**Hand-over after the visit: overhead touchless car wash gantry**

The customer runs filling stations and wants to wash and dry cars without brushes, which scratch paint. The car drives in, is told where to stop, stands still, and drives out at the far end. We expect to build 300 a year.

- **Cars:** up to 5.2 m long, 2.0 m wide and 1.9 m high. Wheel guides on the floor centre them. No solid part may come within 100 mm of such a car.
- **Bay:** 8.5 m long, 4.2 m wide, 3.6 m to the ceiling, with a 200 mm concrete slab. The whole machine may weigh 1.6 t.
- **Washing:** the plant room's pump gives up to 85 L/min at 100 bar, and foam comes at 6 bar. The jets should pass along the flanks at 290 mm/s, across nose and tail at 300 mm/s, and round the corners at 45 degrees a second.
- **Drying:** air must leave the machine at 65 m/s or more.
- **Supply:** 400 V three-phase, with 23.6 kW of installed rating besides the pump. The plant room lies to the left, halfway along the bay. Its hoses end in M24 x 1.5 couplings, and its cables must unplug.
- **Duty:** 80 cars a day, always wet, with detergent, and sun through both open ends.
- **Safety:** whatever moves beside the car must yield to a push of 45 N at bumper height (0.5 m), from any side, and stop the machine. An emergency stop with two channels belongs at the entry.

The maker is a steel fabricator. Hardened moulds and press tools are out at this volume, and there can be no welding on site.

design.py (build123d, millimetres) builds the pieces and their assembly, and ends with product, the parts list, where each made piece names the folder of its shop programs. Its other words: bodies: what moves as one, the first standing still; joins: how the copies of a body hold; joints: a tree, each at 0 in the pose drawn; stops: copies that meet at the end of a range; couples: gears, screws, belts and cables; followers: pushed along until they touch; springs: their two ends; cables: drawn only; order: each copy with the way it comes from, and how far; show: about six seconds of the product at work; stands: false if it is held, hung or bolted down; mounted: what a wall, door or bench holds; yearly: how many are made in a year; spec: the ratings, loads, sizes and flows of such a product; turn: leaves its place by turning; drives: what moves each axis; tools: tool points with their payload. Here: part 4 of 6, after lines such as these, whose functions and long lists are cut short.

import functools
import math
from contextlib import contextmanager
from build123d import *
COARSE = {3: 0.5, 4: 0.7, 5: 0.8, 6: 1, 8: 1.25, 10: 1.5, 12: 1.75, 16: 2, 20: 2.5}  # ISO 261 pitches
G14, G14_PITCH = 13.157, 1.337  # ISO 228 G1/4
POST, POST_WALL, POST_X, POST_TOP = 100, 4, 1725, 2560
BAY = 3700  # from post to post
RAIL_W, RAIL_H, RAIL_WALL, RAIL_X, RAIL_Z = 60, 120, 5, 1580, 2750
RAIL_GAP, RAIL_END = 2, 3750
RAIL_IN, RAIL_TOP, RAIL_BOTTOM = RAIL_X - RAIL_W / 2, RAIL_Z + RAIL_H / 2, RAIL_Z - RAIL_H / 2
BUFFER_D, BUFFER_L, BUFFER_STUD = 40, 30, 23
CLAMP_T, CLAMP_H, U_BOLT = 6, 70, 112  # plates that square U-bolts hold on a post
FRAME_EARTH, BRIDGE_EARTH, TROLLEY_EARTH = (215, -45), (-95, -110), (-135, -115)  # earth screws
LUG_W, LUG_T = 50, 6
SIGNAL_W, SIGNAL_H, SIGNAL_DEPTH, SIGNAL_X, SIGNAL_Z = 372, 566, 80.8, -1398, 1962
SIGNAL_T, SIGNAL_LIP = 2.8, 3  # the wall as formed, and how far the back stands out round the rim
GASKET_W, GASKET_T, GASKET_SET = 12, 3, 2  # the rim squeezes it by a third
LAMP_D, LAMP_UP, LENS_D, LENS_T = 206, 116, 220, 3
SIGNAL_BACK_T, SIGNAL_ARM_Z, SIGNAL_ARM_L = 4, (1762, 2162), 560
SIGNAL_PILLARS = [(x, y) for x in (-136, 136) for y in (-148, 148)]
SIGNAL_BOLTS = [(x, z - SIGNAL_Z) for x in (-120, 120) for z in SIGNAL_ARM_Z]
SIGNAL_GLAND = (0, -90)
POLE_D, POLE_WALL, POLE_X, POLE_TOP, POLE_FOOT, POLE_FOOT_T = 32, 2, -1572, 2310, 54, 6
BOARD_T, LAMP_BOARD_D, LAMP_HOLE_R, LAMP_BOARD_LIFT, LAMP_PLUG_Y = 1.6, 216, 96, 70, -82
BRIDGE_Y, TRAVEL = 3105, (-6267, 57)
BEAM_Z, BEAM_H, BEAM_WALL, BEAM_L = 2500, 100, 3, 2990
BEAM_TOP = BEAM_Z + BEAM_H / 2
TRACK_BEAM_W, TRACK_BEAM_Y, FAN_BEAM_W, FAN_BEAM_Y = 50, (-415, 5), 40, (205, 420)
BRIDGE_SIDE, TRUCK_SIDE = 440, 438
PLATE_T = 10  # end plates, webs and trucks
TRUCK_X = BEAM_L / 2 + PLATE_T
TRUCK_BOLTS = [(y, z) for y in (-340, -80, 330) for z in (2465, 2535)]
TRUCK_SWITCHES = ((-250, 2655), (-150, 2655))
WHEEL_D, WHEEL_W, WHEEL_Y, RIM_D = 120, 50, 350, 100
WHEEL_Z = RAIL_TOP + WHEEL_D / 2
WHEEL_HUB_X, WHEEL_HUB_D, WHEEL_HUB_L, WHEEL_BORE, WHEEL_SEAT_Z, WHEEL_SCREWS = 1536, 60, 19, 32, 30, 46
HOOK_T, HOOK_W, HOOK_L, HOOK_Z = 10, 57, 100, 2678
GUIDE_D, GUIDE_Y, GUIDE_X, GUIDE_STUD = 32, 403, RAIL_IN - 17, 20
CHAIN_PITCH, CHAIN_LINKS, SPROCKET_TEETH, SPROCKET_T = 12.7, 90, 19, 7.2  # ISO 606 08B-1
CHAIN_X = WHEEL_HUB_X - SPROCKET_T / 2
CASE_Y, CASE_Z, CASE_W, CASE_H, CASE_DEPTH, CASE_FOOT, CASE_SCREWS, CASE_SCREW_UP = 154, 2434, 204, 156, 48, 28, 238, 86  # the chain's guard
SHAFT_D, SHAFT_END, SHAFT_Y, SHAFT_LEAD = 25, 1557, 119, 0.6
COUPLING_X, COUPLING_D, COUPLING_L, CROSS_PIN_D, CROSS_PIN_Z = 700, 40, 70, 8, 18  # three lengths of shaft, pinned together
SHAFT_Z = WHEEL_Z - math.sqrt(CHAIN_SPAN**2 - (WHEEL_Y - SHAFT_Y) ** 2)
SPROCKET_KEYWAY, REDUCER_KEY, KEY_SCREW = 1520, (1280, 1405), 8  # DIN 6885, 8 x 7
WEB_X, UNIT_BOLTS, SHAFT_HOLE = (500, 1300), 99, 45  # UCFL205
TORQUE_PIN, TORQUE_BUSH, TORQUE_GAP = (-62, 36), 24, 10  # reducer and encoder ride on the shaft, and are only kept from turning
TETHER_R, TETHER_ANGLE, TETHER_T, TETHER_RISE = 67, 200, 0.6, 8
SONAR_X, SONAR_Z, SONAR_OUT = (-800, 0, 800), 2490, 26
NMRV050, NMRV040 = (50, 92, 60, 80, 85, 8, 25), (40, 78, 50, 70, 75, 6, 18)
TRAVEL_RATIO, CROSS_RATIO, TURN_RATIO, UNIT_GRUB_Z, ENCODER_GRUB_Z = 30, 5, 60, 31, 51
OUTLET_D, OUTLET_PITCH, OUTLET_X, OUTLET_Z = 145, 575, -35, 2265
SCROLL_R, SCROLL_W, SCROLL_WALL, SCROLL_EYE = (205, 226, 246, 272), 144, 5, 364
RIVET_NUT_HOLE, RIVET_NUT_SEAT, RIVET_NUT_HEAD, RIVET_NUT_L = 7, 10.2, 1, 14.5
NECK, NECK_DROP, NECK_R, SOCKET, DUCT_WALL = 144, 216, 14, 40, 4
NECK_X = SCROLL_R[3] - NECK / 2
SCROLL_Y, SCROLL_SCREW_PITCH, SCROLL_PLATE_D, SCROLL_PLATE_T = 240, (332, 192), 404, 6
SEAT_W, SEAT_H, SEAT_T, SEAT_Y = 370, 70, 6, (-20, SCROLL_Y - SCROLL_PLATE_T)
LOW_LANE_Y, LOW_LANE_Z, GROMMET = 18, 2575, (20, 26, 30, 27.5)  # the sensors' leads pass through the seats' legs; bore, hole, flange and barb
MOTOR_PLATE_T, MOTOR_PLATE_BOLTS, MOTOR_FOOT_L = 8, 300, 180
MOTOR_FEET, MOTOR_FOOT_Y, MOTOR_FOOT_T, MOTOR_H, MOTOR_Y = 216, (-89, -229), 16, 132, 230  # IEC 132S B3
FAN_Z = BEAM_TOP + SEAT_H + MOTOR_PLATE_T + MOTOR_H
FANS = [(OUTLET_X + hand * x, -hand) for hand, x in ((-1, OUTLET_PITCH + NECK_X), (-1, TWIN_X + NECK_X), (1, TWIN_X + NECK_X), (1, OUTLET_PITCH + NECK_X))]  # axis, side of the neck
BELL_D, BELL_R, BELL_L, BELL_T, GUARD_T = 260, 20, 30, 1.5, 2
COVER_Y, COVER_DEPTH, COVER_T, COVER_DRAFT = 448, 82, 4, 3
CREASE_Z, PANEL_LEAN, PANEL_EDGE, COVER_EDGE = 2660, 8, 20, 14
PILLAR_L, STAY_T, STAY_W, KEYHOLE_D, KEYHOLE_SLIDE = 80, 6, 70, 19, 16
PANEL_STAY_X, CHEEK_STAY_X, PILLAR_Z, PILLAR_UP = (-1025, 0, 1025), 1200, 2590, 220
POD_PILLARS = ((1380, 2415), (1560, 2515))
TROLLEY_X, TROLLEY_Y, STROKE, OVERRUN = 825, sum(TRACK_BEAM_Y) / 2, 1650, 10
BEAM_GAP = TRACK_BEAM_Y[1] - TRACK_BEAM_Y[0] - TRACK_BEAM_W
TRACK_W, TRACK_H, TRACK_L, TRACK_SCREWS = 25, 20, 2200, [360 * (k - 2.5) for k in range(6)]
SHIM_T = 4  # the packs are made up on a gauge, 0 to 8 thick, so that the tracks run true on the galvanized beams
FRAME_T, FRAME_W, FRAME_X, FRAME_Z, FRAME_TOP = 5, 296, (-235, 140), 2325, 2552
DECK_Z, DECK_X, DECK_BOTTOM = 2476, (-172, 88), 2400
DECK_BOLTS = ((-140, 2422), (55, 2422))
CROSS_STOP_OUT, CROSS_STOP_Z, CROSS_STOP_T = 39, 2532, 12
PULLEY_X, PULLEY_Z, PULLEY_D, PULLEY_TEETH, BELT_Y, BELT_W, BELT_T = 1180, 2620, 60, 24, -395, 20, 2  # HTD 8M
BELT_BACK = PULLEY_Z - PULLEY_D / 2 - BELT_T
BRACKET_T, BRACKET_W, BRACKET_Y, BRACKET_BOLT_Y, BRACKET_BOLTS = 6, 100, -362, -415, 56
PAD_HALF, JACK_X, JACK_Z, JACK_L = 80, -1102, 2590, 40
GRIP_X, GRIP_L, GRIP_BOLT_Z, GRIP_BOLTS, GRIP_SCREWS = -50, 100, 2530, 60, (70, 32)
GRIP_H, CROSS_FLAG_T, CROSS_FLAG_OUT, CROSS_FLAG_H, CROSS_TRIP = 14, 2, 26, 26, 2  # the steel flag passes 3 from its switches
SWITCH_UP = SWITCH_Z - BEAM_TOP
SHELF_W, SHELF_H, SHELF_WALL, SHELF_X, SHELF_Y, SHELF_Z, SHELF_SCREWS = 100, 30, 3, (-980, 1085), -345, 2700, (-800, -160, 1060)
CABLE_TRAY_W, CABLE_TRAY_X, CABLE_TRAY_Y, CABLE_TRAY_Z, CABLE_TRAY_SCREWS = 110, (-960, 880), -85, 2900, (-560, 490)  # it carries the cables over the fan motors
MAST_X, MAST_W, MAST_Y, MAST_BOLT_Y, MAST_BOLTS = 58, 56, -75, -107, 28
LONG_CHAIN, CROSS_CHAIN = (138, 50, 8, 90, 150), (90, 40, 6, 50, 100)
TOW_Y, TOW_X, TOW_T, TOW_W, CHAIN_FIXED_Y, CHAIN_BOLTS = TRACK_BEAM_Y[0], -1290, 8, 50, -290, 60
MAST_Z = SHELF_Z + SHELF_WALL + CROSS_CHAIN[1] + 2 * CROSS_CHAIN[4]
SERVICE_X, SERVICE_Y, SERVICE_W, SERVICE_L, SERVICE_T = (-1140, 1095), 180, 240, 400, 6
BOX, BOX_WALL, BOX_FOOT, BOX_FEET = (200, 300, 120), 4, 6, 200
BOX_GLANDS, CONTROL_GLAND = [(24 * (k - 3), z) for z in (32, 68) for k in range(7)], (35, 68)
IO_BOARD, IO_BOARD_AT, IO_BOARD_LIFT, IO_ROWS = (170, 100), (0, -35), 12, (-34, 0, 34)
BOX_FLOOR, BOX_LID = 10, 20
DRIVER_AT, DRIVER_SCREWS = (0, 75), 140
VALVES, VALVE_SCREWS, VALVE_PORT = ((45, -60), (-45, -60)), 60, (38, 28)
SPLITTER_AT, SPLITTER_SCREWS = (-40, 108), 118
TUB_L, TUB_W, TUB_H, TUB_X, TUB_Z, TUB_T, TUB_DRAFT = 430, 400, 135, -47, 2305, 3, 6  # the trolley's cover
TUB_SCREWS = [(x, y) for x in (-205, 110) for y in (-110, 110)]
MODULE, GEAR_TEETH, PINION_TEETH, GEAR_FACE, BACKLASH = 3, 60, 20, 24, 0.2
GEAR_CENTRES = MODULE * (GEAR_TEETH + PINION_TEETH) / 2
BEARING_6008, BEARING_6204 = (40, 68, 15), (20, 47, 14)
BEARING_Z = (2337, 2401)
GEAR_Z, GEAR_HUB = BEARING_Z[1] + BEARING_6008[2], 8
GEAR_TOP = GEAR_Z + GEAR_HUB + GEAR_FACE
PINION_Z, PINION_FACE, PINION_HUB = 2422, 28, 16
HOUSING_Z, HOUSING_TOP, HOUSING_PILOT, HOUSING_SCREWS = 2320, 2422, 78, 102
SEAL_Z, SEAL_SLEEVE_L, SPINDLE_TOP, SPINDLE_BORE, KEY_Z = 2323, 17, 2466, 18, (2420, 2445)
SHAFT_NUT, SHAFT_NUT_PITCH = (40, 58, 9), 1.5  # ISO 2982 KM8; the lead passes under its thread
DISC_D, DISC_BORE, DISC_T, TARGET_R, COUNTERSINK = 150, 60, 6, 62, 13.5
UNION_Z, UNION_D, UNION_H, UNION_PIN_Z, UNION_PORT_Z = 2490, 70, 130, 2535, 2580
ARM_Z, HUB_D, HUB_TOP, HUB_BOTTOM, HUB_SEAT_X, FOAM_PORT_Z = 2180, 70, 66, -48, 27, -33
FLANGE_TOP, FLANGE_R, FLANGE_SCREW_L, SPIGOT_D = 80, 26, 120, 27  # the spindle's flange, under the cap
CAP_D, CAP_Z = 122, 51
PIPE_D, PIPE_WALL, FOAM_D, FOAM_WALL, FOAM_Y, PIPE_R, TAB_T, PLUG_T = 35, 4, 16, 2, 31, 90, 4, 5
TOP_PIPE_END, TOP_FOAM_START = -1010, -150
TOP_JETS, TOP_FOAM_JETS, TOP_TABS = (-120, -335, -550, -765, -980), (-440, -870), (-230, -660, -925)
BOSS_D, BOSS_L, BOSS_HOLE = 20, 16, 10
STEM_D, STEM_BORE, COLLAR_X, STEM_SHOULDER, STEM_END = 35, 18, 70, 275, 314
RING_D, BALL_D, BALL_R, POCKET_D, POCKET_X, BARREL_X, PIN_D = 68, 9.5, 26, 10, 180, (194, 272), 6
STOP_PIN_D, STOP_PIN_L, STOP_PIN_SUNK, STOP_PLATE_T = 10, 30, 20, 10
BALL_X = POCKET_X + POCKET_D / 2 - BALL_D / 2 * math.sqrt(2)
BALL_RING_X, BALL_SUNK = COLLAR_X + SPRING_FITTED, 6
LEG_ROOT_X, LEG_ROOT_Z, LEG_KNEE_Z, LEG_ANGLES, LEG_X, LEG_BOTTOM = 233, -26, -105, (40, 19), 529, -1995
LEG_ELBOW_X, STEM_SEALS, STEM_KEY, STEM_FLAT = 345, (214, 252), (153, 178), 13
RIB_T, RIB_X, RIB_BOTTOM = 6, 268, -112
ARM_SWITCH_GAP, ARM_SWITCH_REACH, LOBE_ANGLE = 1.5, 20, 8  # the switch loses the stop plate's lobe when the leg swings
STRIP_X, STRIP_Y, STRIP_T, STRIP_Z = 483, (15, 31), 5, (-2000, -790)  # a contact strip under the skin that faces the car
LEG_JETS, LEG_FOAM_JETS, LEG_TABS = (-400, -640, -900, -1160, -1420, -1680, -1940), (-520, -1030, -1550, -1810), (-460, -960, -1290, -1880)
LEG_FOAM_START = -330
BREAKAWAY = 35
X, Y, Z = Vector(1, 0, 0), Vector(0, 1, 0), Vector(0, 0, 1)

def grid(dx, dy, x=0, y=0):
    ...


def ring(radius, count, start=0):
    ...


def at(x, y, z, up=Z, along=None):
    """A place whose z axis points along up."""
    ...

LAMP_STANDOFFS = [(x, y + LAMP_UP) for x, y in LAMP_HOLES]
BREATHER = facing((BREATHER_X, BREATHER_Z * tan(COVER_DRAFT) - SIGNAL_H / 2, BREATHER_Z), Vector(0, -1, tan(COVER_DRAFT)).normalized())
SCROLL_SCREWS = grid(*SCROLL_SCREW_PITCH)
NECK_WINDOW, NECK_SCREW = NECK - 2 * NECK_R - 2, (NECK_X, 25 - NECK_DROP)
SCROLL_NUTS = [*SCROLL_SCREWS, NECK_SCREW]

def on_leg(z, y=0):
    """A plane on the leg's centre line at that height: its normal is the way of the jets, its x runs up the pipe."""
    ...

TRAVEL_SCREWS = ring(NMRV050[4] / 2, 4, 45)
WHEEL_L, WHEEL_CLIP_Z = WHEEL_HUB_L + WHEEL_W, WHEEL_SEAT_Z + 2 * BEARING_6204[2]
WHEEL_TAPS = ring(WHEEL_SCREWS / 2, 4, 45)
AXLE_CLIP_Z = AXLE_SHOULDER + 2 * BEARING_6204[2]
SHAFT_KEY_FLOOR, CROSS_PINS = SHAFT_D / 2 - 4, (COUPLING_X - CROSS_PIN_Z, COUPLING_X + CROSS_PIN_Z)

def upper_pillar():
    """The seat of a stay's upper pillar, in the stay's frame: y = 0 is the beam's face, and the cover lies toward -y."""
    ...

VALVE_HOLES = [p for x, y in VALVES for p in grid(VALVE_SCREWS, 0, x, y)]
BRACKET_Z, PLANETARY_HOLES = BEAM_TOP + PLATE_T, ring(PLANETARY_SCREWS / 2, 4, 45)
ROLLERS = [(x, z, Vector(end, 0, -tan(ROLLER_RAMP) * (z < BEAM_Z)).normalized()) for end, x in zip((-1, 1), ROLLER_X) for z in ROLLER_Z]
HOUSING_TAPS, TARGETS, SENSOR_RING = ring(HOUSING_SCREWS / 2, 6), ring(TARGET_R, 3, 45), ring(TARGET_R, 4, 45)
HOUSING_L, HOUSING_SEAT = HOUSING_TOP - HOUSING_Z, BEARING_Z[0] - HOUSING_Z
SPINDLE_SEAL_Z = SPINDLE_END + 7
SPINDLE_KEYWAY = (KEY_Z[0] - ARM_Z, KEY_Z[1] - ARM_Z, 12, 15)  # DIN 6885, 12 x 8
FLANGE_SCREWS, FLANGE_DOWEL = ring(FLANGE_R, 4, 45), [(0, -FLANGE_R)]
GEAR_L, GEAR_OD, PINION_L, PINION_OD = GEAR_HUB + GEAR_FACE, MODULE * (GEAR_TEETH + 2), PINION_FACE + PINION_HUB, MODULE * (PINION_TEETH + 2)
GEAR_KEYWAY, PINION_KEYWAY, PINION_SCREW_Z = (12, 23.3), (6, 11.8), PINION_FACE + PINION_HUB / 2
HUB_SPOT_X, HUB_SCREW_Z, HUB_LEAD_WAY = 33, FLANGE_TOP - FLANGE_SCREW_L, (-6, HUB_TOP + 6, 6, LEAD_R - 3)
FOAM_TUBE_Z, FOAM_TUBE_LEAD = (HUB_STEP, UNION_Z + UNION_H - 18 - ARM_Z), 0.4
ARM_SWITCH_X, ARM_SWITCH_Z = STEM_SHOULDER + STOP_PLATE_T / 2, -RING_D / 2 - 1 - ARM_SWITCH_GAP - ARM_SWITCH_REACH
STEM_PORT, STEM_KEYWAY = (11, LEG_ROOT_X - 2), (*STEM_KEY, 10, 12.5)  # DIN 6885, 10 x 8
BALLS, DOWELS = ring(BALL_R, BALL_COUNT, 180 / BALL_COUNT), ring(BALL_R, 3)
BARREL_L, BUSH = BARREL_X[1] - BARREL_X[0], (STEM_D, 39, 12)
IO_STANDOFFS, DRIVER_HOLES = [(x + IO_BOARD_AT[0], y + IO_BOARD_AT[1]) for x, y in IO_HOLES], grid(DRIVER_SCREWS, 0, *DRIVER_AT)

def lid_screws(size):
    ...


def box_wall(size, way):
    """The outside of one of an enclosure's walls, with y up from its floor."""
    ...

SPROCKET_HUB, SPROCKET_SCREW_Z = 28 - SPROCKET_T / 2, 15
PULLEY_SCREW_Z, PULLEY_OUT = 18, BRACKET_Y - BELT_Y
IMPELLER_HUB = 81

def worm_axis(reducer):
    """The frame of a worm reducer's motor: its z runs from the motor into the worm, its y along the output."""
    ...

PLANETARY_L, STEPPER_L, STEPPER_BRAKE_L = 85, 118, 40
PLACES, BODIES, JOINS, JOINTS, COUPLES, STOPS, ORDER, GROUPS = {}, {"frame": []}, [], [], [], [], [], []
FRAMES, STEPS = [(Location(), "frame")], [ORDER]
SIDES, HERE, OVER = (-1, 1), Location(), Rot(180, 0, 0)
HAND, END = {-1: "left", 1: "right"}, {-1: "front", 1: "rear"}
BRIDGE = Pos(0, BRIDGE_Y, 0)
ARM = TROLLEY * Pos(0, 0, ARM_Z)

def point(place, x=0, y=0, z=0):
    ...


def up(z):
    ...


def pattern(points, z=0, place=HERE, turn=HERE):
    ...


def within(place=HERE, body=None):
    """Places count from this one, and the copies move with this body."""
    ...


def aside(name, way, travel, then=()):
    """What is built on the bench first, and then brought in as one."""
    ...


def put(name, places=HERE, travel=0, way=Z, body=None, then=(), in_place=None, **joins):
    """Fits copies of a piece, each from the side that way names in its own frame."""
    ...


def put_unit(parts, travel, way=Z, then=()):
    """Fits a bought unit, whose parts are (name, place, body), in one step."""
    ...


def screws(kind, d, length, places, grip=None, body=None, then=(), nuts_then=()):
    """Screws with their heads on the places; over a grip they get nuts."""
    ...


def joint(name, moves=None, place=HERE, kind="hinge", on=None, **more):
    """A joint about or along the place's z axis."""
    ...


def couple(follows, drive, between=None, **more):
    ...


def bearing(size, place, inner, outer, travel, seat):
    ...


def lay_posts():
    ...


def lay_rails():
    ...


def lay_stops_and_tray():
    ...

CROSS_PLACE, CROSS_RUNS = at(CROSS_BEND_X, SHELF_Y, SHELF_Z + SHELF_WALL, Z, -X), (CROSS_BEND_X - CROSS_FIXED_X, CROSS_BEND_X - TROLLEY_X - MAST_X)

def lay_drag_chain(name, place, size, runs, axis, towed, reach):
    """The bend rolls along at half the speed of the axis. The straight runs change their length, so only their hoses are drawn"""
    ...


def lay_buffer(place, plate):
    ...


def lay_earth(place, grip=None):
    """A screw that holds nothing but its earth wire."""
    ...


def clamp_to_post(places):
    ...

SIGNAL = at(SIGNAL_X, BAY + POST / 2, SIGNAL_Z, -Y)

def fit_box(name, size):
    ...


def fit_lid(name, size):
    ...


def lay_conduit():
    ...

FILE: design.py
def lay_signal():
    arms = [at(-POST_X, BAY + POST / 2, z, Y, X) for z in SIGNAL_ARM_Z]
    with aside("signal pole", Y, 100), within(Pos(POLE_X, BAY + POST / 2 + CLAMP_T + POLE_D / 2, 0)):
        pole = put("Signal pole", up(POLE_FOOT_T), 20, weld=put("Pole foot"))
        put("Signal arm", [FRAMES[-1][0].inverse() * arm for arm in arms], 20, -Z, weld=pole)
        put("Pole cap", up(POLE_TOP), 20, press=pole)
    clamp_to_post(arms)
    with within(SIGNAL):
        put("Signal gasket", up(SIGNAL_BACK_T), 20, glue=put("Signal back", HERE, 20))
        screws("Button screw", 6, 10, pattern(SIGNAL_BOLTS, SIGNAL_BACK_T))
        put("Cable gland", Pos(SIGNAL_GLAND) * OVER, 12)
        with within(up(SIGNAL_BACK_T)):
            put("Long stand-off", pattern(LAMP_STANDOFFS), 10)
            put("Lamp board", Pos(0, LAMP_UP, LAMP_BOARD_LIFT), 20)
            screws("Cap screw", 3, 6, pattern(LAMP_STANDOFFS, LAMP_BOARD_LIFT + BOARD_T))
            with aside("signal case", Z, SIGNAL_DEPTH):
                case = put("Signal case", up(GASKET_SET))
                put("Lens", Pos(0, LAMP_UP, GASKET_SET + SIGNAL_DEPTH), 20, glue=case)  # bedded in silicone
                put("Breather", up(GASKET_SET) * BREATHER.location, 15)
                put("Breather nut", up(GASKET_SET) * BREATHER.location * up(-SIGNAL_T) * OVER, 10)
                put("Pillar", pattern(SIGNAL_PILLARS), PILLAR_L + 10, -Z, glue=case)
        screws("Bolt", 8, 16, pattern(SIGNAL_PILLARS, turn=OVER))


FACES = [Rot(0, 0, a) * Pos(0, -BRIDGE_SIDE, BEAM_Z) for a in (0, 180)]  # the outer beams' faces, front and rear
SONARS = [at(x, TRACK_BEAM_Y[1] + TRACK_BEAM_W / 2, SONAR_Z) for x in SONAR_X]
CROSS_SWITCHES = [at(TROLLEY_X + GRIP_X + x, 10 - BRIDGE_SIDE, BEAM_TOP, -Y) for x in (-STROKE - GRIP_L / 2 - CROSS_TRIP, GRIP_L / 2 + CROSS_TRIP)]
COVER_HOOKS = {"Panel": (PANEL_STAY_X, 1), "Left cheek": ([-CHEEK_STAY_X], -1), "Right cheek": ([CHEEK_STAY_X], 1)}  # pillars, and the way that it unhooks
CROSS_RANGE = (-STROKE - OVERRUN, OVERRUN)
CROSS_STOPS = [at(TROLLEY_X + CROSS_RANGE[k] + FRAME_X[k] + side * BUFFER_L, TROLLEY_Y - BEAM_GAP / 2, CROSS_STOP_Z, side * X) for k, side in enumerate(SIDES)]
VALVE_DECK, JUNCTION_BOX = (Pos(x, SERVICE_Y, BEAM_TOP + SERVICE_T) for x in SERVICE_X)
BRIDGE_TAG, TROLLEY_TAG = VALVE_DECK * at(*BRIDGE_EARTH, 0, Z, -Y), at(*TROLLEY_EARTH, DECK_Z, Z, -X)


def weld_bridge():
    front, middle = put("Track beam", Pos(0, TRACK_BEAM_Y[0], BEAM_Z)), []
    ends = put("End plate", at(-TRUCK_X, 0, BEAM_Z, X), 20, -Z, weld=front)
    middle += put("Track beam", Pos(0, TRACK_BEAM_Y[1], BEAM_Z), 20, X, weld=ends)
    for y, beam, way in zip(TRACK_BEAM_Y, (front, middle), (-Y, Y)):
        put("Beam tube", [at(x, y, BEAM_Z, way) for x in TRACK_SCREWS], TRACK_BEAM_W + 5, weld=beam)
    middle += put("Fan beam", Pos(0, FAN_BEAM_Y[0], BEAM_Z), 20, X, weld=ends)
    rear = put("Fan beam", Pos(0, FAN_BEAM_Y[1], BEAM_Z), 20, X, weld=ends)
    put("End plate", at(BEAM_L / 2, 0, BEAM_Z, X), 20, weld=front + middle + rear)
    put("Web", [at(side * x - PLATE_T * (side < 0), SHAFT_Y, SHAFT_Z, X) for side in SIDES for x in WEB_X], 130, Y, weld=middle)
    for x, _ in FANS:
        seat = put("Fan seat", Pos(x, MOTOR_Y, BEAM_TOP), 20, weld=middle)
        put("Scroll plate", at(x, SEAT_Y[1], FAN_Z, Y, X), 20, weld=seat)
    pads = put("Pulley pad", [Pos(side * PULLEY_X, BRACKET_BOLT_Y, BEAM_TOP) for side in SIDES], 20, weld=front)
    put("Jack lug", at(JACK_X - PLATE_T, BRACKET_Y - BRACKET_T / 2, BRACKET_Z, X), 20, Y, weld=pads[:1])
    put("Shelf post", [Pos(x, SHELF_Y, BEAM_TOP) for x in SHELF_SCREWS], 20, weld=front)
    put("Tray post", [Pos(x, CABLE_TRAY_Y, BEAM_TOP) for x in CABLE_TRAY_SCREWS], 20, weld=middle[:1])
    for face, beam in zip(FACES, (front, rear)):
        put("Cover stay", [face * Pos(x + way * KEYHOLE_SLIDE, 0, 0) for xs, way in COVER_HOOKS.values() for x in xs], 20, -Y, weld=beam)
        for side in SIDES:
            put("Pod stay", face * at(side * POD_PILLARS[0][0], -STAY_T * (side < 0), 0, -side * Y, side * X), 20, side * Z, weld=beam)
    put("Sonar lug", SONARS, 20, Y, weld=middle[:1])
    put("Switch lug", CROSS_SWITCHES, 20, Y, weld=front)
    put("Cross stop", CROSS_STOPS, 20, X, weld=front)
    put("Tow arm", Pos(TOW_X, TOW_Y, BEAM_TOP), 20, weld=front)
    put("Service deck", [VALVE_DECK * up(-SERVICE_T), JUNCTION_BOX * up(-SERVICE_T)], 20, weld=middle)


def lay_spindle():
    housing = put("Spindle housing", up(HOUSING_Z))
    rings = bearing(6008, up(BEARING_Z[0]), "arm", "trolley", HOUSING_L, housing)
    put("Outer spacer", up(BEARING_Z[0] + BEARING_6008[2]), HOUSING_L)
    put("Inner spacer", up(BEARING_Z[0] + BEARING_6008[2]), HOUSING_L, body="arm")
    rings += bearing(6008, up(BEARING_Z[1]), "arm", "trolley", 30, housing)
    put("Circlip 68", up(GEAR_Z), 10, snap=housing)
    put("Lip seal", up(SEAL_Z), 15, -Z, press=housing)
    with within(body="arm"):
        put("Seal sleeve", up(BEARING_Z[0] - SEAL_SLEEVE_L), 25, -Z)
        put("Spindle", up(ARM_Z), SPINDLE_TOP - HOUSING_Z + 10, -Z, press=rings)
        put("Key 12x8x25", Pos(SPINDLE_KEYWAY[3], 0, KEY_Z[0]), 6, X, then=[60 * Z])
        put("Gear", up(GEAR_Z), 60)
        put("Lock nut", up(GEAR_TOP), 25)
        put("Target disc", up(GEAR_TOP), 25)
        put("Target screw", pattern(TARGETS[:1], GEAR_TOP + DISC_T), 21)
        put("Nylon screw", pattern(TARGETS[1:], GEAR_TOP + DISC_T), 21)


def gearmotor(name, size, turn, output, travel, way=Z):
    """A worm gearmotor on the frame's origin, whose wheel stands turned and moves with the body output."""
    rotor, motor = f"{name.lower()} rotor", worm_axis(size).location
    parts = put_unit([(f"{name} reducer", HERE), (f"{name} worm wheel", turn, output), (f"{name} motor", motor), (f"{name} rotor", motor, rotor)], travel, way)
    joint(rotor, place=motor)
    return parts


TURN_REDUCER = at(-GEAR_CENTRES, 0, DECK_Z, Z, -X)


def lay_deck():
    put("Trolley deck", up(DECK_Z))
    with within(TURN_REDUCER):
        mesh = Rot(0, 0, 180 / PINION_TEETH)
        case, wheel, motor, rotor = gearmotor("Turn", NMRV040, mesh, "pinion", 70)
        screws("Cap screw", 6, 16, pattern(ring(NMRV040[4] / 2, 4, 45), -FRAME_T, turn=OVER))
        joint("pinion")
        with within(mesh * up(PINION_Z - DECK_Z), "pinion"):
            pinion = put("Pinion", HERE, PINION_L + 5, -Z)
            put("Set screw M6x10", at(21.5, 0, PINION_SCREW_Z, X), 55)
    couple("pinion", "turn", [*pinion, "Gear-1"], ratio=-GEAR_TEETH / PINION_TEETH)
    couple("turn rotor", "pinion", [rotor, wheel], ratio=TURN_RATIO, unit=True)
    put("Turn switch", pattern(SENSOR_RING, DECK_Z), 25)
    put("Splitter", Pos(*SPLITTER_AT, DECK_Z), 20)
    screws("Cap screw", 4, 12, pattern(grid(SPLITTER_SCREWS, 0, *SPLITTER_AT), DECK_Z + 6))
    lay_earth(TROLLEY_TAG, FRAME_T + 1)


def lay_trolley():
    put("Trolley frame", up(FRAME_Z))
    with aside("spindle unit", Z, 300):
        lay_spindle()
    screws("Bolt", 8, 16, pattern(HOUSING_TAPS, FRAME_Z, turn=OVER))
    with aside("deck", Z, 160):
        lay_deck()
    screws("Bolt", 8, 20, [at(x, side * FRAME_W / 2, z, side * Y) for side in SIDES for x, z in DECK_BOLTS], 2 * FRAME_T)
    put("Union seal", up(SPINDLE_TOP), 20, body="arm")
    put_unit([("Union body", up(UNION_Z)), ("Union rotor", up(UNION_Z), "arm")], 60)
    with aside("mast", X, 20):
        put("Union stay", at(MAST_X - FRAME_T / 2, 0, UNION_PIN_Z, X), 20, X, weld=put("Mast", Pos(MAST_X, MAST_Y, DECK_Z)))
    screws("Cap screw", 6, 16, pattern(grid(MAST_BOLTS, 0, MAST_X, MAST_BOLT_Y), DECK_Z + FRAME_T), 2 * FRAME_T)
    joint("turn", "arm", up(BEARING_Z[0]))


def lay_track_rollers():
    for n, (side, (x, z, way)) in enumerate(((side, roller) for side in SIDES for roller in ROLLERS), 1):
        place = at(x, side * FRAME_W / 2, z, side * Y)
        stud, roller = put_unit([("Track roller stud", place), ("Track roller", place, f"track roller {n}")], 45, way, [Z * math.copysign(100, z - BEAM_Z)])
        put("Nut M12", place * up(-FRAME_T) * OVER, 15)
        joint(f"track roller {n}", place=place * up(16))
        couple(f"track roller {n}", "cross", [roller, f"Track-{1 + (side > 0)}"], friction=True)


def lay_cross_axis():
    for side, y in zip(SIDES, TRACK_BEAM_Y):
        put("Track", Pos(0, y - side * (SHIM_T + (TRACK_BEAM_W + TRACK_W) / 2), BEAM_Z), 100, -Z)
        put("Shim pack", [at(x, y - side * TRACK_BEAM_W / 2, BEAM_Z, -side * Y, side * X) for x in TRACK_SCREWS], 70, Y)
        screws("Cap screw", 8, 70, [at(x, y + side * TRACK_BEAM_W / 2, BEAM_Z, side * Y) for x in TRACK_SCREWS])
    with within(Pos(TROLLEY_X, TROLLEY_Y, 0), "trolley"):
        with aside("trolley", Z, 520):
            lay_trolley()
        lay_track_rollers()
    joint("cross", "trolley", at(TROLLEY_X, TROLLEY_Y, BEAM_Z, X), "slide", range=list(CROSS_RANGE))
    for stop, end in zip(CROSS_STOPS, CROSS_RANGE):
        STOPS.append({"joint": "cross", "at": end, "between": ["Trolley frame-1", *lay_buffer(stop * Pos(CROSS_STOP_OUT, 0, 0) * OVER, CROSS_STOP_T)]})
    with aside("belt drive", Z, 60, [150 * Y]):
        put("Drive bracket", Pos(PULLEY_X, BRACKET_BOLT_Y, BRACKET_Z))
        with within(at(PULLEY_X, BRACKET_Y, PULLEY_Z, -Y)):
            back = up(-PLANETARY_L)
            case, carrier, motor, rotor = put_unit([("Planetary reducer", HERE), ("Planet carrier", HERE, "drive pulley"), ("Stepper", back), ("Stepper rotor", back, "stepper rotor")], 50, -Z)
            screws("Cap screw", 6, 16, pattern(PLANETARY_HOLES, BRACKET_T))
            joint("drive pulley", place=up(PULLEY_OUT))
            joint("stepper rotor", place=back)
            with within(up(PULLEY_OUT) * OVER, "drive pulley"):
                pulley = put("Drive pulley", HERE, 37, -Z)
                screws("Set screw", 6, 10, [at(20, 0, PULLEY_SCREW_Z, X)])
    with aside("belt idler", Z, 60, [150 * Y]):
        put("Idler bracket", Pos(-PULLEY_X, BRACKET_BOLT_Y, BRACKET_Z))
        with within(at(-PULLEY_X, BELT_Y, PULLEY_Z, Y)):
            stud, idler = put_unit([("Idler stud", HERE), ("Idler pulley", HERE, "idler")], 22, -Z)
            put("Nut M12", up(PULLEY_OUT), 16)
            joint("idler")
    for side, clear in zip(SIDES, (-40 * X, 70 * X)):
        seats = [Pos(x + side * BRACKET_BOLTS / 2, BRACKET_BOLT_Y, BRACKET_Z + BRACKET_T) for x in (-PULLEY_X, PULLEY_X)]
        put("Washer M8", seats, 5, then=[clear])
        screws("Bolt", 8, 16, [seat * up(1.6) for seat in seats], then=[clear])
    with within(Pos(TROLLEY_X + GRIP_X, 0, 0), "trolley"):
        put("Belt bracket", Pos(0, TROLLEY_Y - FRAME_W / 2, GRIP_BOLT_Z), 80)
        for side in SIDES:
            screws("Bolt", 8, 20, [at(side * GRIP_BOLTS / 2, TROLLEY_Y - FRAME_W / 2 + FRAME_T, GRIP_BOLT_Z, Y)], 2 * FRAME_T, nuts_then=[side * 40 * X, 100 * Z])
    belt = put("Belt", at(0, BELT_Y, PULLEY_Z, -Y), in_place="wound")  # its two ends meet under the clamp; drawn closed
    with within(Pos(TROLLEY_X + GRIP_X, BELT_Y, BELT_BACK), "trolley"):
        clamp = put("Belt clamp", HERE, 20)
        put("Cross flag", up(GRIP_H), 30)
        screws("Cap screw", 6, 30, pattern(grid(*GRIP_SCREWS), GRIP_H + CROSS_FLAG_T), CROSS_FLAG_T + GRIP_H + FRAME_T, nuts_then=[-150 * X])
    jack = at(BRACKET_W / 2 - PULLEY_X + JACK_L, BRACKET_Y - BRACKET_T / 2, JACK_Z, X)
    with aside("jack screw", X, JACK_L):
        put(f"Bolt M8x{JACK_L}", jack)
        put("Nut M8", at(JACK_X, BRACKET_Y - BRACKET_T / 2, JACK_Z, X), JACK_L, -Z)
    couple("drive pulley", "cross", clamp + pulley, belt=belt[0])
    couple("idler", "drive pulley", [idler, *pulley], belt=belt[0])
    couple("stepper rotor", "drive pulley", [rotor, carrier], ratio=CROSS_RATIO, unit=True)
    put("Cross switch", [lug * Pos(0, SWITCH_UP, LUG_T) for lug in CROSS_SWITCHES], 15)
    put("Chain shelf", Pos(SHELF_X[0], SHELF_Y, SHELF_Z), 40)
    screws("Button screw", 6, 10, [Pos(x, SHELF_Y, SHELF_Z + SHELF_WALL) for x in SHELF_SCREWS])
    lay_drag_chain("Cross", CROSS_PLACE, CROSS_CHAIN, CROSS_RUNS, "cross", "trolley", CROSS_RANGE)
    screws("Countersunk screw", 6, 20, pattern(grid(0, MAST_BOLTS, CROSS_RUNS[0]), 4, CROSS_PLACE), 4 + SHELF_WALL, then=[20 * Z])
    screws("Countersunk screw", 6, 20, pattern(grid(0, MAST_BOLTS, TROLLEY_X + MAST_X, SHELF_Y), MAST_Z - 4, turn=OVER), 4 + FRAME_T, "trolley", [-20 * Z])


CHAIN_WAY = Vector(0, WHEEL_Y - SHAFT_Y, WHEEL_Z - SHAFT_Z).normalized()
KEY_WAY = X.cross(CHAIN_WAY)
DRIVE_WEB, REDUCER_X = at(WEB_X[1], SHAFT_Y, SHAFT_Z, X), WEB_X[1] + 2 * PLATE_T + TORQUE_GAP
TRAVEL_REDUCER = at(REDUCER_X, SHAFT_Y, SHAFT_Z, X, Z)
ENCODER = at(TETHER_RISE - WEB_X[1], SHAFT_Y, SHAFT_Z, X, Y)


def on_shaft(x, way=1):
    return at(x, SHAFT_Y, SHAFT_Z, way * X, KEY_WAY)


def tighten_units(bolts):
    put("Washer M14", [bolt * up(14) for bolt in bolts], 18)
    put("Nut M14", [bolt * up(16.5) for bolt in bolts], 15)


def lay_travel_drive():
    units = [(side * x, -side) for side in SIDES for x in (BEAM_L / 2, WEB_X[0])]
    bolts = [p for x, way in units for p in pattern(grid(UNIT_BOLTS, 0), 0, at(x, SHAFT_Y, SHAFT_Z, way * X))]
    put("Bolt M14x40", [bolt * up(-PLATE_T) * OVER for bolt in bolts], 41)
    for x, way in units:
        put_unit([("Flange unit", at(x, SHAFT_Y, SHAFT_Z, way * X)), ("Flange unit ring", on_shaft(x, way) * Rot(0, 0, 180), "cross shaft")], 32, way * X)
    outer, inner = ([bolt for bolt in bolts if (abs(bolt.position.X) > WEB_X[1]) == end] for end in (True, False))
    tighten_units(outer)  # the inner two hang loose on their bolts until the shaft has lined them up
    put("Torque bush", DRIVE_WEB * Pos(TORQUE_PIN), 25, press=[f"Web-{2 * len(WEB_X)}"])
    with aside("travel gearmotor", Z, 150):
        with within(TRAVEL_REDUCER):
            case, wheel, motor, rotor = gearmotor("Travel", NMRV050, TRAVEL_REDUCER.inverse() * on_shaft(REDUCER_X), "cross shaft", 0)
        put("Torque arm", DRIVE_WEB * up(PLATE_T + TORQUE_GAP), 20, -Z)
        screws("Bolt", 8, 20, pattern(TRAVEL_SCREWS, PLATE_T + TORQUE_GAP, DRIVE_WEB, OVER))
    put("Washer M10", DRIVE_WEB * Pos(*TORQUE_PIN, -2) * OVER, 10)
    screws("Bolt", 10, 35, [DRIVE_WEB * Pos(*TORQUE_PIN, -4) * OVER])
    with within(ENCODER):
        put_unit([("Encoder", HERE), ("Encoder tether", Rot(0, 0, TETHER_ANGLE)), ("Encoder hub", HERE, "cross shaft")], 20)
        screws("Button screw", 6, 20, pattern(ring(TETHER_R, 1, TETHER_ANGLE), TETHER_T - TETHER_RISE), TETHER_T + PLATE_T)
    joint("cross shaft", place=on_shaft(0))
    couple("travel rotor", "cross shaft", [rotor, wheel], ratio=TRAVEL_RATIO, unit=True)
    with within(body="cross shaft"):
        put("Middle shaft", on_shaft(0), 2 * SHAFT_END)
        for side in SIDES:
            coupling = put("Coupling", on_shaft(side * (COUPLING_X - COUPLING_L / 2), side), COUPLING_L, then=[100 * Z])
            put("End shaft", on_shaft(0, side), SHAFT_END - COUPLING_X)
            put("Cross pin", [on_shaft(side * x, side) * at(-COUPLING_D / 2, 0, 0, X) for x in CROSS_PINS], COUPLING_D + 2, -Z, then=[-150 * Z], press=coupling)
        key = on_shaft(REDUCER_KEY[0]) * Pos(SHAFT_KEY_FLOOR, 0, 0)
        put("Reducer key", key, REDUCER_KEY[1] - REDUCER_KEY[0] + 2, -Z, then=[50 * KEY_WAY])
        put("Cap screw M3x12", key * at(7, 0, KEY_SCREW, X), 45)
        screws("Set screw", 6, 6, [on_shaft(x, way) * at(-SHAFT_D / 2 - 6, 0, UNIT_GRUB_Z, -X) for x, way in units])
        screws("Set screw", 6, 6, [ENCODER * at(0, SHAFT_D / 2 + 6, ENCODER_GRUB_Z, Y)], then=[-50 * Y])
    tighten_units(inner)


def lay_wheel(name, driven):
    """One wheel on its dead axle, from the truck's outer face."""
    with within(up(WHEEL_HUB_X - TRUCK_X - PLATE_T), name):
        with aside("wheel", Z, 20):
            wheel = put("Wheel")
            tread = put("Tread", in_place="poured", overmould=wheel)
        rings = [r for k in (0, 1) for r in bearing(6204, up(WHEEL_SEAT_Z + k * BEARING_6204[2]), "bridge", name, WHEEL_W, wheel)]
        put("Circlip 47", up(WHEEL_CLIP_Z), 15, snap=wheel)
        sprocket = put("Wheel sprocket", up(-SPROCKET_T / 2), 20, -Z) if driven else []
        screws("Button screw", 6, 16, pattern(WHEEL_TAPS * driven, -SPROCKET_T, turn=OVER))
    axle = put("Axle", HERE, AXLE_CLIP_Z, -Z, press=rings)
    put("Circlip 20", up(AXLE_CLIP_Z), 15, snap=axle)
    return tread, sprocket


def lay_trucks():
    for side in SIDES:
        face, rail = side * (TRUCK_X + PLATE_T), f"Rail-{3 + side}"
        with aside("truck", side * X, 70):
            truck = put("Truck", at(min(face, side * TRUCK_X), 0, BEAM_Z, X))
            for end in SIDES:
                put("Hook", at(face, end * TRUCK_SIDE, HOOK_Z + HOOK_T * (side != end), side * end * Z, side * X), 20, X, weld=truck)
            for end in SIDES:
                name = f"{END[end]} {HAND[side]}"
                with within(Pos(side * GUIDE_X, end * GUIDE_Y, HOOK_Z + HOOK_T)):
                    put_unit([("Guide roller stud", HERE), ("Guide roller", up(16.1), f"{name} guide")], GUIDE_STUD + 1)
                    put("Nut M10", up(-HOOK_T) * OVER, 12)
                    joint(f"{name} guide", place=up(27))
                with within(at(face, end * WHEEL_Y, WHEEL_Z, side * X, -KEY_WAY)):
                    with aside("wheel unit", Z, 30):
                        tread, sprocket = lay_wheel(f"{name} wheel", end > 0)
                    put("Thin nut M20", up(-PLATE_T) * OVER, 20)
                joint(f"{name} wheel", place=at(side * RAIL_X, end * WHEEL_Y, WHEEL_Z, X))
                if end < 0 or side > 0:
                    couple(f"{name} wheel", "travel", [*tread, rail], friction=True)
        screws("Bolt", 12, 35, [at(face, y, z, side * X) for y, z in TRUCK_BOLTS], 2 * PLATE_T)
        with within(on_shaft(side * CHAIN_X, side), "cross shaft"):
            put("Key 8x7x25", Pos(SHAFT_KEY_FLOOR, 0, -2), 10, X)
            driver = put("Shaft sprocket", HERE, 30)
            screws("Set screw", 6, 12, [at(SHAFT_D / 2 + 15, 0, SPROCKET_SCREW_Z, X)])
        chain = put("Roller chain", at(side * CHAIN_X, SHAFT_Y, SHAFT_Z, X, CHAIN_WAY), in_place="wound")[0]
        if side > 0:
            couple("cross shaft", f"{name} wheel", driver + sprocket, belt=chain)
        else:
            couple(f"{name} wheel", "cross shaft", sprocket + driver, belt=chain)
        with within(at(face, CASE_Y, CASE_Z, side * X, side * Y)):
            put("Chain guard", HERE, CASE_DEPTH + 5)
            screws("Button screw", 6, 10, pattern(grid(CASE_SCREWS, 0, 0, CASE_SCREW_UP), GUARD_T))
    put("Travel switch", [at(TRUCK_X, y, z, -X) for y, z in TRUCK_SWITCHES], 75)


def fan_axis(x):
    return at(x, MOTOR_Y, FAN_Z, Y, -X)


def lay_dryers():
    middle = SCROLL_Y + SCROLL_W / 2
    for n, (x, side) in enumerate(FANS, 1):
        put("Grommet", [at(x + k * (SEAT_W - SEAT_T) / 2, LOW_LANE_Y, LOW_LANE_Z, k * X) for k in SIDES], 15, snap=[f"Fan seat-{n}"])
        with aside("scroll", Z, 500), within(at(x, middle, FAN_Z, -side * Y, side * X)):
            seat = SCROLL_W / 2 - RIVET_NUT_HEAD
            put("Rivet nut", pattern(SCROLL_NUTS, seat) + pattern(SCROLL_NUTS, -seat, turn=OVER), 20, crimp=put("Scroll"))
        put("Bolt M5x25", pattern(SCROLL_SCREWS, 0, at(x, SEAT_Y[1], FAN_Z, -Y)), 340)
        seat = Pos(x, MOTOR_Y, BEAM_TOP + SEAT_H)
        with aside("fan motor", Z, 8, [-90 * Y]):
            put_unit([("Fan motor", fan_axis(x)), ("Fan rotor", fan_axis(x), f"fan {n}")], 0)
            put("Motor plate", seat, 20, -Z)
            for k in SIDES:
                screws("Bolt", 10, 35, pattern([(k * MOTOR_FEET / 2, y) for y in MOTOR_FOOT_Y], 0, seat, OVER), MOTOR_PLATE_T + MOTOR_FOOT_T, nuts_then=[k * 50 * X])
        joint(f"fan {n}", place=fan_axis(x))
        for y in MOTOR_FOOT_Y:
            screws("Bolt", 10, 30, pattern(grid(MOTOR_PLATE_BOLTS, 0, 0, y), MOTOR_PLATE_T, seat), MOTOR_PLATE_T + SEAT_T, nuts_then=[(SEAT_Y[0] - MOTOR_Y - y - 20) * Y])
        with within(fan_axis(x), f"fan {n}"):
            put("Impeller" if side > 0 else "Left-hand impeller", HERE, 160)
            put("Shaft washer", up(IMPELLER_HUB), 90)
            screws("Bolt", 12, 30, [up(IMPELLER_HUB + 6)])
        with within(at(x, SCROLL_Y + SCROLL_W, FAN_Z, Y)):
            put("Inlet ring", HERE, BELL_L, then=[20 * X])
            put("Fan guard", up(BELL_T), 20, then=[20 * X])
            screws("Button screw", 5, 20, pattern(SCROLL_SCREWS, BELL_T + GUARD_T))
    put("Outlet", [Pos(OUTLET_X + side * OUTLET_PITCH, middle, OUTLET_Z) for side in SIDES], 150, -Z)
    put("Twin outlet", Pos(OUTLET_X, middle, OUTLET_Z), 150, -Z)
    put("Button screw M5x20", [at(x + side * NECK_X, middle + end * (SCROLL_W / 2 + DUCT_WALL + 0.5), FAN_Z + NECK_SCREW[1], end * Y) for x, side in FANS for end in SIDES], 30)


def lay_services():
    put("Cable tray", Pos(CABLE_TRAY_X[0], CABLE_TRAY_Y, CABLE_TRAY_Z), 40)
    screws("Button screw", 6, 10, [Pos(x, CABLE_TRAY_Y, CABLE_TRAY_Z + SHELF_WALL) for x in CABLE_TRAY_SCREWS])
    put("Sonar", [lug * Pos(0, SONAR_OUT, 0) * OVER for lug in SONARS], 55)
    put("Valve", pattern(VALVES, 0, VALVE_DECK), 20)
    screws("Button screw", 6, 12, pattern(VALVE_HOLES, 5, VALVE_DECK))
    lay_earth(BRIDGE_TAG)
    with within(JUNCTION_BOX):
        fit_box("Junction", BOX)
        put("Stepper driver", Pos(*DRIVER_AT, BOX_FLOOR), BOX[2])
        put("Cap screw M4x12", pattern(DRIVER_HOLES, BOX_FLOOR + 6), BOX[2])
        put("Short stand-off", pattern(IO_STANDOFFS, BOX_FLOOR), BOX[2])
        put("Sensor board", Pos(*IO_BOARD_AT, BOX_FLOOR + IO_BOARD_LIFT), BOX[2])
        put("Cap screw M3x6", pattern(IO_STANDOFFS, BOX_FLOOR + IO_BOARD_LIFT + BOARD_T), BOX[2])
        put("Cable gland", pattern(BOX_GLANDS, 0, box_wall(BOX, -Y).location), 12)
        put("Large cable gland", box_wall(BOX, -X).location * Pos(CONTROL_GLAND), 12)
        fit_lid("Junction", BOX)


def lay_covers():
    lower, rim = at(0, -STAY_T, PILLAR_Z - BEAM_Z, -Y), at(0, BRIDGE_SIDE - COVER_Y, CREASE_Z - BEAM_Z, -Y)
    for face in FACES:
        with within(face):
            for name, (xs, way) in COVER_HOOKS.items():  # the bolts are set on the bench; the cheeks then lock the panel, and the pods the cheeks
                seats = [Pos(x, 0, 0) * seat for x in xs for seat in (lower, upper_pillar().location)]
                with aside("cover", way * X, KEYHOLE_SLIDE, [-150 * Y]):
                    put("Pillar", seats, PILLAR_L + 10, -Z, glue=put(name, rim))
                    screws("Bolt", 8, 16, [seat * up(-STAY_T) * OVER for seat in seats])
            for side in SIDES:
                seats = [at(side * x, -STAY_T, z - BEAM_Z, -Y) for x, z in POD_PILLARS]
                with aside("cover", -Y, 150):
                    put("Pillar", seats, PILLAR_L + 10, -Z, glue=put(f"{HAND[side].title()} pod", rim))
                screws("Bolt", 8, 16, [seat * up(-STAY_T) * OVER for seat in seats])
    with within(Pos(TROLLEY_X, TROLLEY_Y, 0), "trolley"):
        put("Cover stand-off", pattern(TUB_SCREWS, FRAME_Z, turn=OVER), 10)
        for end in SIDES:
            put(f"{END[end].title()} trolley cover", up(TUB_Z + TUB_H) * OVER, 20, then=[end * 160 * Y, -120 * Z])
        put("Washer M5", pattern(TUB_SCREWS, TUB_Z, turn=OVER), 10)
        screws("Button screw", 5, 12, pattern(TUB_SCREWS, TUB_Z - 1, turn=OVER))


def weld_pipes(water, foam, tabs, jets, foam_jets, tail, head):
    """Two pipes side by side with their saddles, bosses and plugs; tail and head face out of the foam pipe's ends."""
    saddles = put("Pipe tab", tabs, 30, Y, weld=water)
    foam = put(foam, Pos(0, FOAM_Y, 0), 30, Y, weld=saddles)
    beside = Pos(0, FOAM_Y, 0)
    seats = [jet * up(PIPE_D / 2) for jet in jets], [beside * jet * up(FOAM_D / 2) for jet in foam_jets]
    put("Boss", seats[0], 10, weld=water)
    put("Boss", [*seats[1], beside * head], 10, weld=foam)
    put("Water plug", tail, 10, weld=water)
    put("Foam plug", beside * tail, 10, weld=foam)
    put("Water nozzle", [seat * up(BOSS_L) for seat in seats[0]], 12)
    put("Foam nozzle", [seat * up(BOSS_L) for seat in seats[1]], 12)
    put("Push fitting", beside * head * up(BOSS_L), 12)


STEM = at(0, 0, 0, X, Z)
HUB_PORTS = [at(side * HUB_SPOT_X, 0, FOAM_PORT_Z, side * X) for side in SIDES]
TOP_FOAM_HEAD, LEG_FOAM_HEAD = at(TOP_FOAM_START, 0, 0, X), on_leg(LEG_FOAM_START).location * at(0, 0, 0, X)

def lay_arm():
    put("O-ring 23x2.5", up(SPINDLE_SEAL_Z), 15, -Z)
    with aside("top bar", -Z, FOAM_TUBE_Z[1]):
        hub = put("Hub")
        put("Stem", STEM, 20, weld=hub)
        water = put("Top pipe", HERE, 20, -X, weld=hub)
        down = lambda xs: [at(x, 0, 0, -Z, X) for x in xs]
        weld_pipes(water, "Top foam pipe", [at(x, 0, 0, X, -Z) for x in TOP_TABS], down(TOP_JETS), down(TOP_FOAM_JETS), at(TOP_PIPE_END, 0, 0, -X), TOP_FOAM_HEAD)
        put("Dowel", pattern(FLANGE_DOWEL, HUB_TOP - 10), 12, press=hub)
        put("Foam tube", up(FOAM_TUBE_Z[0]), HUB_TOP - FOAM_TUBE_Z[0] + 5, glue=hub)  # with retaining compound, once the welds are cold and passivated
        put("Push fitting", HUB_PORTS, 12)
        put("Hub cap", up(CAP_Z), FOAM_TUBE_Z[1] - CAP_Z + 5)
    screws("Cap screw", 8, FLANGE_SCREW_L, pattern(FLANGE_SCREWS, HUB_SCREW_Z, turn=OVER))
    with within(STEM):
        put("Detent spring", up(COLLAR_X), STEM_END - COLLAR_X)
        put("Key 10x8x25", [Rot(0, 0, turn) * Pos(STEM_KEYWAY[3], 0, STEM_KEY[0]) for turn in (0, 180)], 10, X)
        put("Ball ring", up(BALL_RING_X), STEM_END - BALL_RING_X, body="ball ring")
        put("Ball", pattern(BALLS, BALL_X), 10, body="ball ring")  # stuck in with waterproof grease
        joint("detent", "ball ring", up(BALL_RING_X), "slide", range=[-4, 0])
        put("O-ring 31x2.5", [up(z) for z in STEM_SEALS], STEM_END - STEM_SEALS[0])
    with within(body="leg"), aside("leg", X, STEM_END - POCKET_X + 5):
        barrel = put("Barrel", STEM * up(BARREL_X[0]))
        water = put("Leg pipe", HERE, 20, -Z, weld=barrel)
        rib = put("Leg rib", at(0, RIB_T / 2, 0, -Y, X), 30, weld=barrel + water)
        put("Switch tab", Pos(ARM_SWITCH_X, 0, ARM_SWITCH_Z), 20, X, weld=rib)
        jets = lambda zs: [on_leg(z).location for z in zs]
        weld_pipes(water, "Leg foam pipe", [jet * at(0, 0, 0, X, -Z) for jet in jets(LEG_TABS)], jets(LEG_JETS), jets(LEG_FOAM_JETS), at(LEG_X, 0, LEG_BOTTOM, -Z), LEG_FOAM_HEAD)
        with within(STEM):
            put("Bush", [up(BARREL_X[0] + BUSH[2]) * OVER, up(BARREL_X[1] - BUSH[2])], 15, press=barrel)
            dowels = put("Dowel", pattern(DOWELS, BARREL_X[0] - 8), 12, -Z, press=barrel)
            put("Pocket ring", up(POCKET_X), 12, -Z, glue=dowels)  # with retaining compound
            pin = put("Stop pin", pattern(DOWELS[:1], BARREL_X[1] - STOP_PIN_SUNK), STOP_PIN_SUNK + 2, press=barrel)
    with within(STEM):
        put("Thrust washer", up(BARREL_X[1]), 50, body="leg")
        plate = put("Stop plate", up(STEM_SHOULDER), 45)
        STOPS.extend({"joint": "breakaway", "at": side * BREAKAWAY, "between": pin + plate} for side in SIDES)
        put("Washer M20", up(STEM_SHOULDER + STOP_PLATE_T), 35)
        put("Lock nut M20", up(STEM_SHOULDER + STOP_PLATE_T + 3), 30)
        joint("breakaway", "leg", up(LEG_ROOT_X), range=[-BREAKAWAY, BREAKAWAY], holds_by=["Ball-1", "Pocket ring-1"])
    put("Arm switch", at(ARM_SWITCH_X, 0, ARM_SWITCH_Z, -Z, Y), ARM_SWITCH_REACH + 1, body="leg", then=[-60 * Y])
    rear = put("Rear bar sleeve", at(0, 0, 0, Y, X), 70)  # the seams are closed by hook-and-loop tape and open again
    put("Front bar sleeve", at(0, 0, 0, -Y, X), 70, glue=rear)
    with within(body="leg"):
        rear = put("Rear leg sleeve", at(0, 0, 0, Y, X), 70)
        with aside("leg sleeve", -Y, 70):
            front = put("Front leg sleeve", at(0, 0, 0, -Y, X), glue=rear)
            put("Contact strip", Pos(STRIP_X, -sum(STRIP_Y), 0), STRIP_Y[1] + 5, Y, glue=front)


lay_posts()
lay_rails()
joint("travel", "bridge", BRIDGE * at(0, 0, RAIL_TOP, Y), "slide", range=list(TRAVEL))
with aside("carriage", Y, RAIL_END - BRIDGE_Y + 600), within(BRIDGE, "bridge"):
    weld_bridge()
    lay_cross_axis()
    lay_travel_drive()
    lay_trucks()
    lay_dryers()
    lay_services()
    lay_covers()
lay_stops_and_tray()
lay_conduit()
lay_signal()
with within(ARM, "arm"):
    lay_arm()


def copies(name, piece):
    return [place * piece for place in PLACES[name]]


# ---------------------------------------------------------------- what each piece is made of

GALVANIZED, STAINLESS, ALUMINIUM = ("mild steel S235", "zinc steel"), ("stainless steel 304", "stainless steel"), ("aluminium 6063-T6", "aluminium")
PLATED, NAVY, BLACK = ("steel C45", "zinc steel"), "#171d2b plastic", "black plastic"


def all_of(material, *names):
    return dict.fromkeys(names, material)


MADE = {
    **all_of(GALVANIZED, "Foot", "Post", "Gusset", "Splice", "Arch", "Side bar", "Bar plate", "Switch lug", "Rail", "Rail stub", "Rail plate", "Rail stop", "Flag", "Tray hanger", "Glider stay"),
    **all_of(GALVANIZED, "Conduit", "Inlet plate", "Post clamp", "Pole foot", "Signal pole", "Signal arm", "Overpass", "Torque arm", "Motor plate", "Cross flag"),
    **all_of(GALVANIZED, "Track beam", "Fan beam", "End plate", "Web", "Fan seat", "Scroll plate", "Cover stay", "Pod stay", "Sonar lug", "Cross stop", "Pulley pad", "Jack lug", "Shelf post", "Tow arm"),
    **all_of(GALVANIZED, "Service deck", "Truck", "Hook", "Post tube", "Splice tube", "Rail tube", "Beam tube"),
    **all_of(ALUMINIUM, "Entry tray", "Exit tray", "Chain shelf"),
    **all_of(PLATED, "Wheel", "Axle", "Middle shaft", "End shaft", "Coupling"),
    **all_of(STAINLESS, "Track", "Drive bracket", "Idler bracket", "Belt bracket", "Trolley frame", "Trolley deck", "Mast", "Union stay", "Fan guard", "Chain guard"),
    **all_of(STAINLESS, "Spindle housing", "Spindle", "Inner spacer", "Outer spacer", "Hub", "Foam tube", "Stem", "Top pipe", "Top foam pipe", "Leg pipe", "Leg foam pipe"),
    **all_of(STAINLESS, "Pipe tab", "Boss", "Water plug", "Foam plug", "Barrel", "Stop plate", "Seal sleeve", "Leg rib", "Switch tab"),
    **all_of(PLATED, "Gear", "Pinion"),
    **all_of(("acetal (POM)", BLACK), "Glider", "Hub cap", "Target disc"),
    **all_of(("ASA", NAVY), "Left cheek", "Right cheek", "Left pod", "Right pod"),
    **all_of(("ASA", BLACK), "Front trolley cover", "Rear trolley cover", "Signal case"),
    **all_of(("HDPE", BLACK), "Scroll", "Outlet", "Twin outlet"),
    **all_of(("foam", "#1a2440 rubber"), "Front bar sleeve", "Rear bar sleeve", "Front leg sleeve", "Rear leg sleeve"),
    **all_of(("FR4", "green plastic"), "Lamp board", "Sensor board"),
    "Panel": ("ASA", "white plastic"),
    "Lens": ("acrylic", "clear"),
    "Signal back": ("aluminium 5052-H32", "black paint"),
    "Pocket ring": ("stainless steel 420", "stainless steel"),
    "Detent spring": STAINLESS,
    "Ball ring": ("phosphor bronze", "bronze"),
    "Thrust washer": ("PTFE", "white plastic"),
    "Tread": ("TPU", BLACK),
    "Tray post": GALVANIZED,
    "Cable tray": ALUMINIUM,
}


def thread(male, d, start, end, pitch=None, place=HERE):
    """A thread along the place's z axis."""
    return {"male": male, "d": d, "pitch": pitch or COARSE[d], "from": point(place, z=start), "to": point(place, z=end)}


def tapped(d, points, start, end):
    return [thread(False, d, start, end, place=place) for place in pattern(points)]


def bought(name, material, grams, finish=None, threads=(), **more):
    return {"bought": name, "material": material, "finish": finish or material, "grams": grams, **({"threads": list(threads)} if threads else {}), **more}


def standard(name):
    """A part by its standard. All screws, nuts, washers and pins are stainless; thread lock keeps the threads from shaking loose and from galling.
    It would crack ASA and PC, so the small screws, which sit in those, have a nylon patch."""
    if name.startswith("ORING"):
        return {"bought": name, "material": "NBR rubber 90 Shore A"}
    if name.startswith(("ISO7089", "ISO2338")):
        return {"bought": name, "material": "stainless steel", "finish": "stainless steel"}
    small = name.split()[1].startswith(("M3x", "M4x", "M5x"))
    return {"bought": f"{name} stainless, with {'a nylon locking patch' if small else 'thread lock'}"}


def sensor(name, d, reach, tail, grams):
    return bought(name, "nickel-plated brass", grams, "nickel", [thread(True, d, 0, -reach + 2, 1)])


def standoff(d, length, grams):
    return bought(f"hexagon stand-off M{d} x {length}, male and female", "stainless steel", grams, threads=[thread(True, d, 0, -1.2 * d), thread(False, d, length, length - 2 * d)])


def enclosed(name, size, grams, lid_grams, glands, threads=()):
    """An enclosure and its lid; glands are a diameter, a wall and the places in it."""
    top, title = size[2] - BOX_LID, f"enclosure {size[1]} x {size[0]}"
    tapped_walls = [thread(False, d, 0, -BOX_WALL, 1.5, p) for d, way, points in glands for p in pattern(points, 0, box_wall(size, way).location)]
    box = bought(f"vented {title} x {size[2]} with brass inserts and outside feet, IP66", "PC", grams, "light grey plastic", [*tapped(4, lid_screws(size), top, top - 14), *tapped_walls, *threads])
    return {f"{name} box": box, f"{name} lid": bought(f"lid of {title}, with gasket", "PC", lid_grams, "light grey plastic")}


def nozzle(name, material, finish, grams):
    return bought(name, material, grams, finish, [thread(True, G14, 0, -9, G14_PITCH)])


def worm_gearmotor(axis, name, size, grams):
    case = tapped(size[5], ring(size[4] / 2, 4, 45), 0, 14)
    parts = zip(("reducer", "worm wheel", "motor", "rotor"), ("aluminium", "bronze", "aluminium", "steel"), ("#30363c paint", "steel", "#30363c paint", "steel"), grams)
    return {f"{axis} {part}": bought(name, material, mass, finish, case if part == "reducer" else ()) for part, material, finish, mass in parts}


CATALOGUE = {"Bolt": "ISO4017", "Nut": "ISO4032", "Thin nut": "ISO4035", "Lock nut": "ISO7040", "Washer": "ISO7089", "Cap screw": "ISO4762", "Button screw": "ISO7380", "Set screw": "ISO4026", "Countersunk screw": "ISO10642", "O-ring": "ORING"}
FAN_MOTOR = "three-phase motor IEC 132S B3, 400 V, 5.5 kW, 2910 rpm, 18 N m, IP55"
STEPPER = "closed-loop stepper motor NEMA 34, 8.5 N m, 6 A, with spring brake 2 N m, 24 V, at most 20 W, encoder and planetary reducer 5:1, IP65"
UNION = "two-passage rotary union, stainless, carbide faces, G1/2 and G1/4, 150 bar, with a sealed three-way slip ring, 24 V"
ENCODER_NAME = "hollow-shaft incremental encoder, bore 25, with spring tether, 1024 pulses, 24 V"
STATION_NAME = "emergency stop button in a wash-down box, two channels, IP66"
UNIT_NAME = "two-bolt wash-down flange bearing, stainless, bore 25, bolts 99 apart"  # mounts as UCFL205
GUIDE_NAME, ROLLER_NAME, IDLER_NAME = "sealed stud roller 32 x 22, M10", "sealed flanged stud roller 40 x 26, M12, stainless", "idler pulley HTD 8M, 24 teeth, on a stud M12 with sealed bearings"

BOUGHT = {
    **{name: standard(f"{CATALOGUE[kind]} {size}") for name in PLACES for kind, _, size in [name.rpartition(" ")] if kind in CATALOGUE},
    **{f"Bearing 6204 {side} ring": bought("sealed ball bearing 6204-2RS, 20 x 47 x 14, stainless", "stainless steel", grams) for side, grams in (("inner", 35), ("outer", 70))},
    **{f"Bearing 6008 {side} ring": bought("sealed ball bearing 6008-2RS, 40 x 68 x 15, stainless", "stainless steel", grams) for side, grams in (("inner", 65), ("outer", 125))},
    "Rivet nut": bought("blind rivet nut M5, flat head, sheet 3-5.5, stainless", "stainless steel", 2.2, threads=[thread(False, 5, -9, -RIVET_NUT_L)]),
    "Earth tag": bought("crimp ring terminal M6, yellow, 4-6 mm2, for the earth wire", "copper", 2, "tin"),
    "Union seal": bought("bonded seal M24, 24.7 x 32 x 2, nitrile, 400 bar", "stainless steel", 3.7),  # drawn as tightened, steel on steel
    "Stop pin": bought(f"hardened dowel pin {STOP_PIN_D} m6 x {STOP_PIN_L}, martensitic stainless, ISO 8734", "stainless steel", 18),
    "Target screw": standard("ISO10642 M6x20"),
    "Ball": bought(f"stainless steel ball {BALL_D}, hardened, grade 100", "stainless steel", 3.5),
    "Dowel": standard(f"ISO2338 {PIN_D}x18"),
    "Cross pin": bought(f"grooved pin {CROSS_PIN_D} x {COUPLING_D}, stainless, ISO 8740", "stainless steel", 16),
    "Nylon screw": bought("nylon countersunk screw M6 x 20", "PA6", 1, "white plastic", [thread(True, 6, -4, -20)]),
    "Shaft washer": bought("shaft end washer 13 x 50 x 6", "stainless steel", 86),
    "Pole cap": bought("rubber plug for tube 32 x 2", "rubber EPDM", 12, "black rubber"),
    "Conduit bush": bought("push-on rubber end bush for conduit 60", "rubber EPDM", 10, "black rubber"),
    "Grommet": bought(f"push-in rubber grommet, bore {GROMMET[0]}, for a hole of {GROMMET[1]} in a wall of {SEAT_T}", "rubber EPDM", 2, "black rubber"),
    "Anchor": bought("wedge anchor M16 x 140 with nut and washer", "stainless steel", 110),
    "U-bolt": bought("square U-bolt M10 for a 100 mm post", "zinc steel", 220, threads=[thread(True, 10, 22, -8, place=p) for p in pattern(grid(U_BOLT, 0))]),
    "Buffer": bought("rubber buffer mount 40 x 30 M8, stud 23 mm, steel face", "rubber", 90, "black rubber", [thread(True, 8, 0, -BUFFER_STUD)]),
    "Pillar": bought("bonding pillar M8 x 80, perforated head", "aluminium", 45, threads=[thread(False, 8, 0, 16)]),
    "Long stand-off": standoff(3, LAMP_BOARD_LIFT, 10),
    "Short stand-off": standoff(3, IO_BOARD_LIFT, 2),
    "Cover stand-off": standoff(5, FRAME_Z - TUB_Z - TUB_T, 7),
    **{f"Circlip {d}": bought(f"circlip DIN {471 if d == 20 else 472}, {d}", "stainless spring steel", grams, "steel") for d, grams in ((20, 1.3), (47, 7.5), (68, 19))},
    **{f"Key {w}x{h}x{n}": bought(f"parallel key DIN 6885 A {w} x {h} x {n}", "stainless steel", round(w * h * n / 135)) for w, h, n in ((8, 7, 25), (10, 8, 25), (12, 8, 25))},
    "Reducer key": bought("parallel key DIN 6885 C 8 x 7 x 125, for a holding screw", "stainless steel", 52),
    "Lock nut": bought("self-locking shaft nut KM8, M40 x 1.5", "stainless steel", 85, threads=[thread(False, SHAFT_NUT[0], 0, SHAFT_NUT[2], SHAFT_NUT_PITCH)]),
    "Lip seal": bought("rotary shaft seal 45 x 62 x 8, type AS, nbr", "rubber NBR", 25, "black rubber"),
    "Bush": bought("plain bush 35 x 39 x 12, PTFE-lined bronze", "bronze", 22),
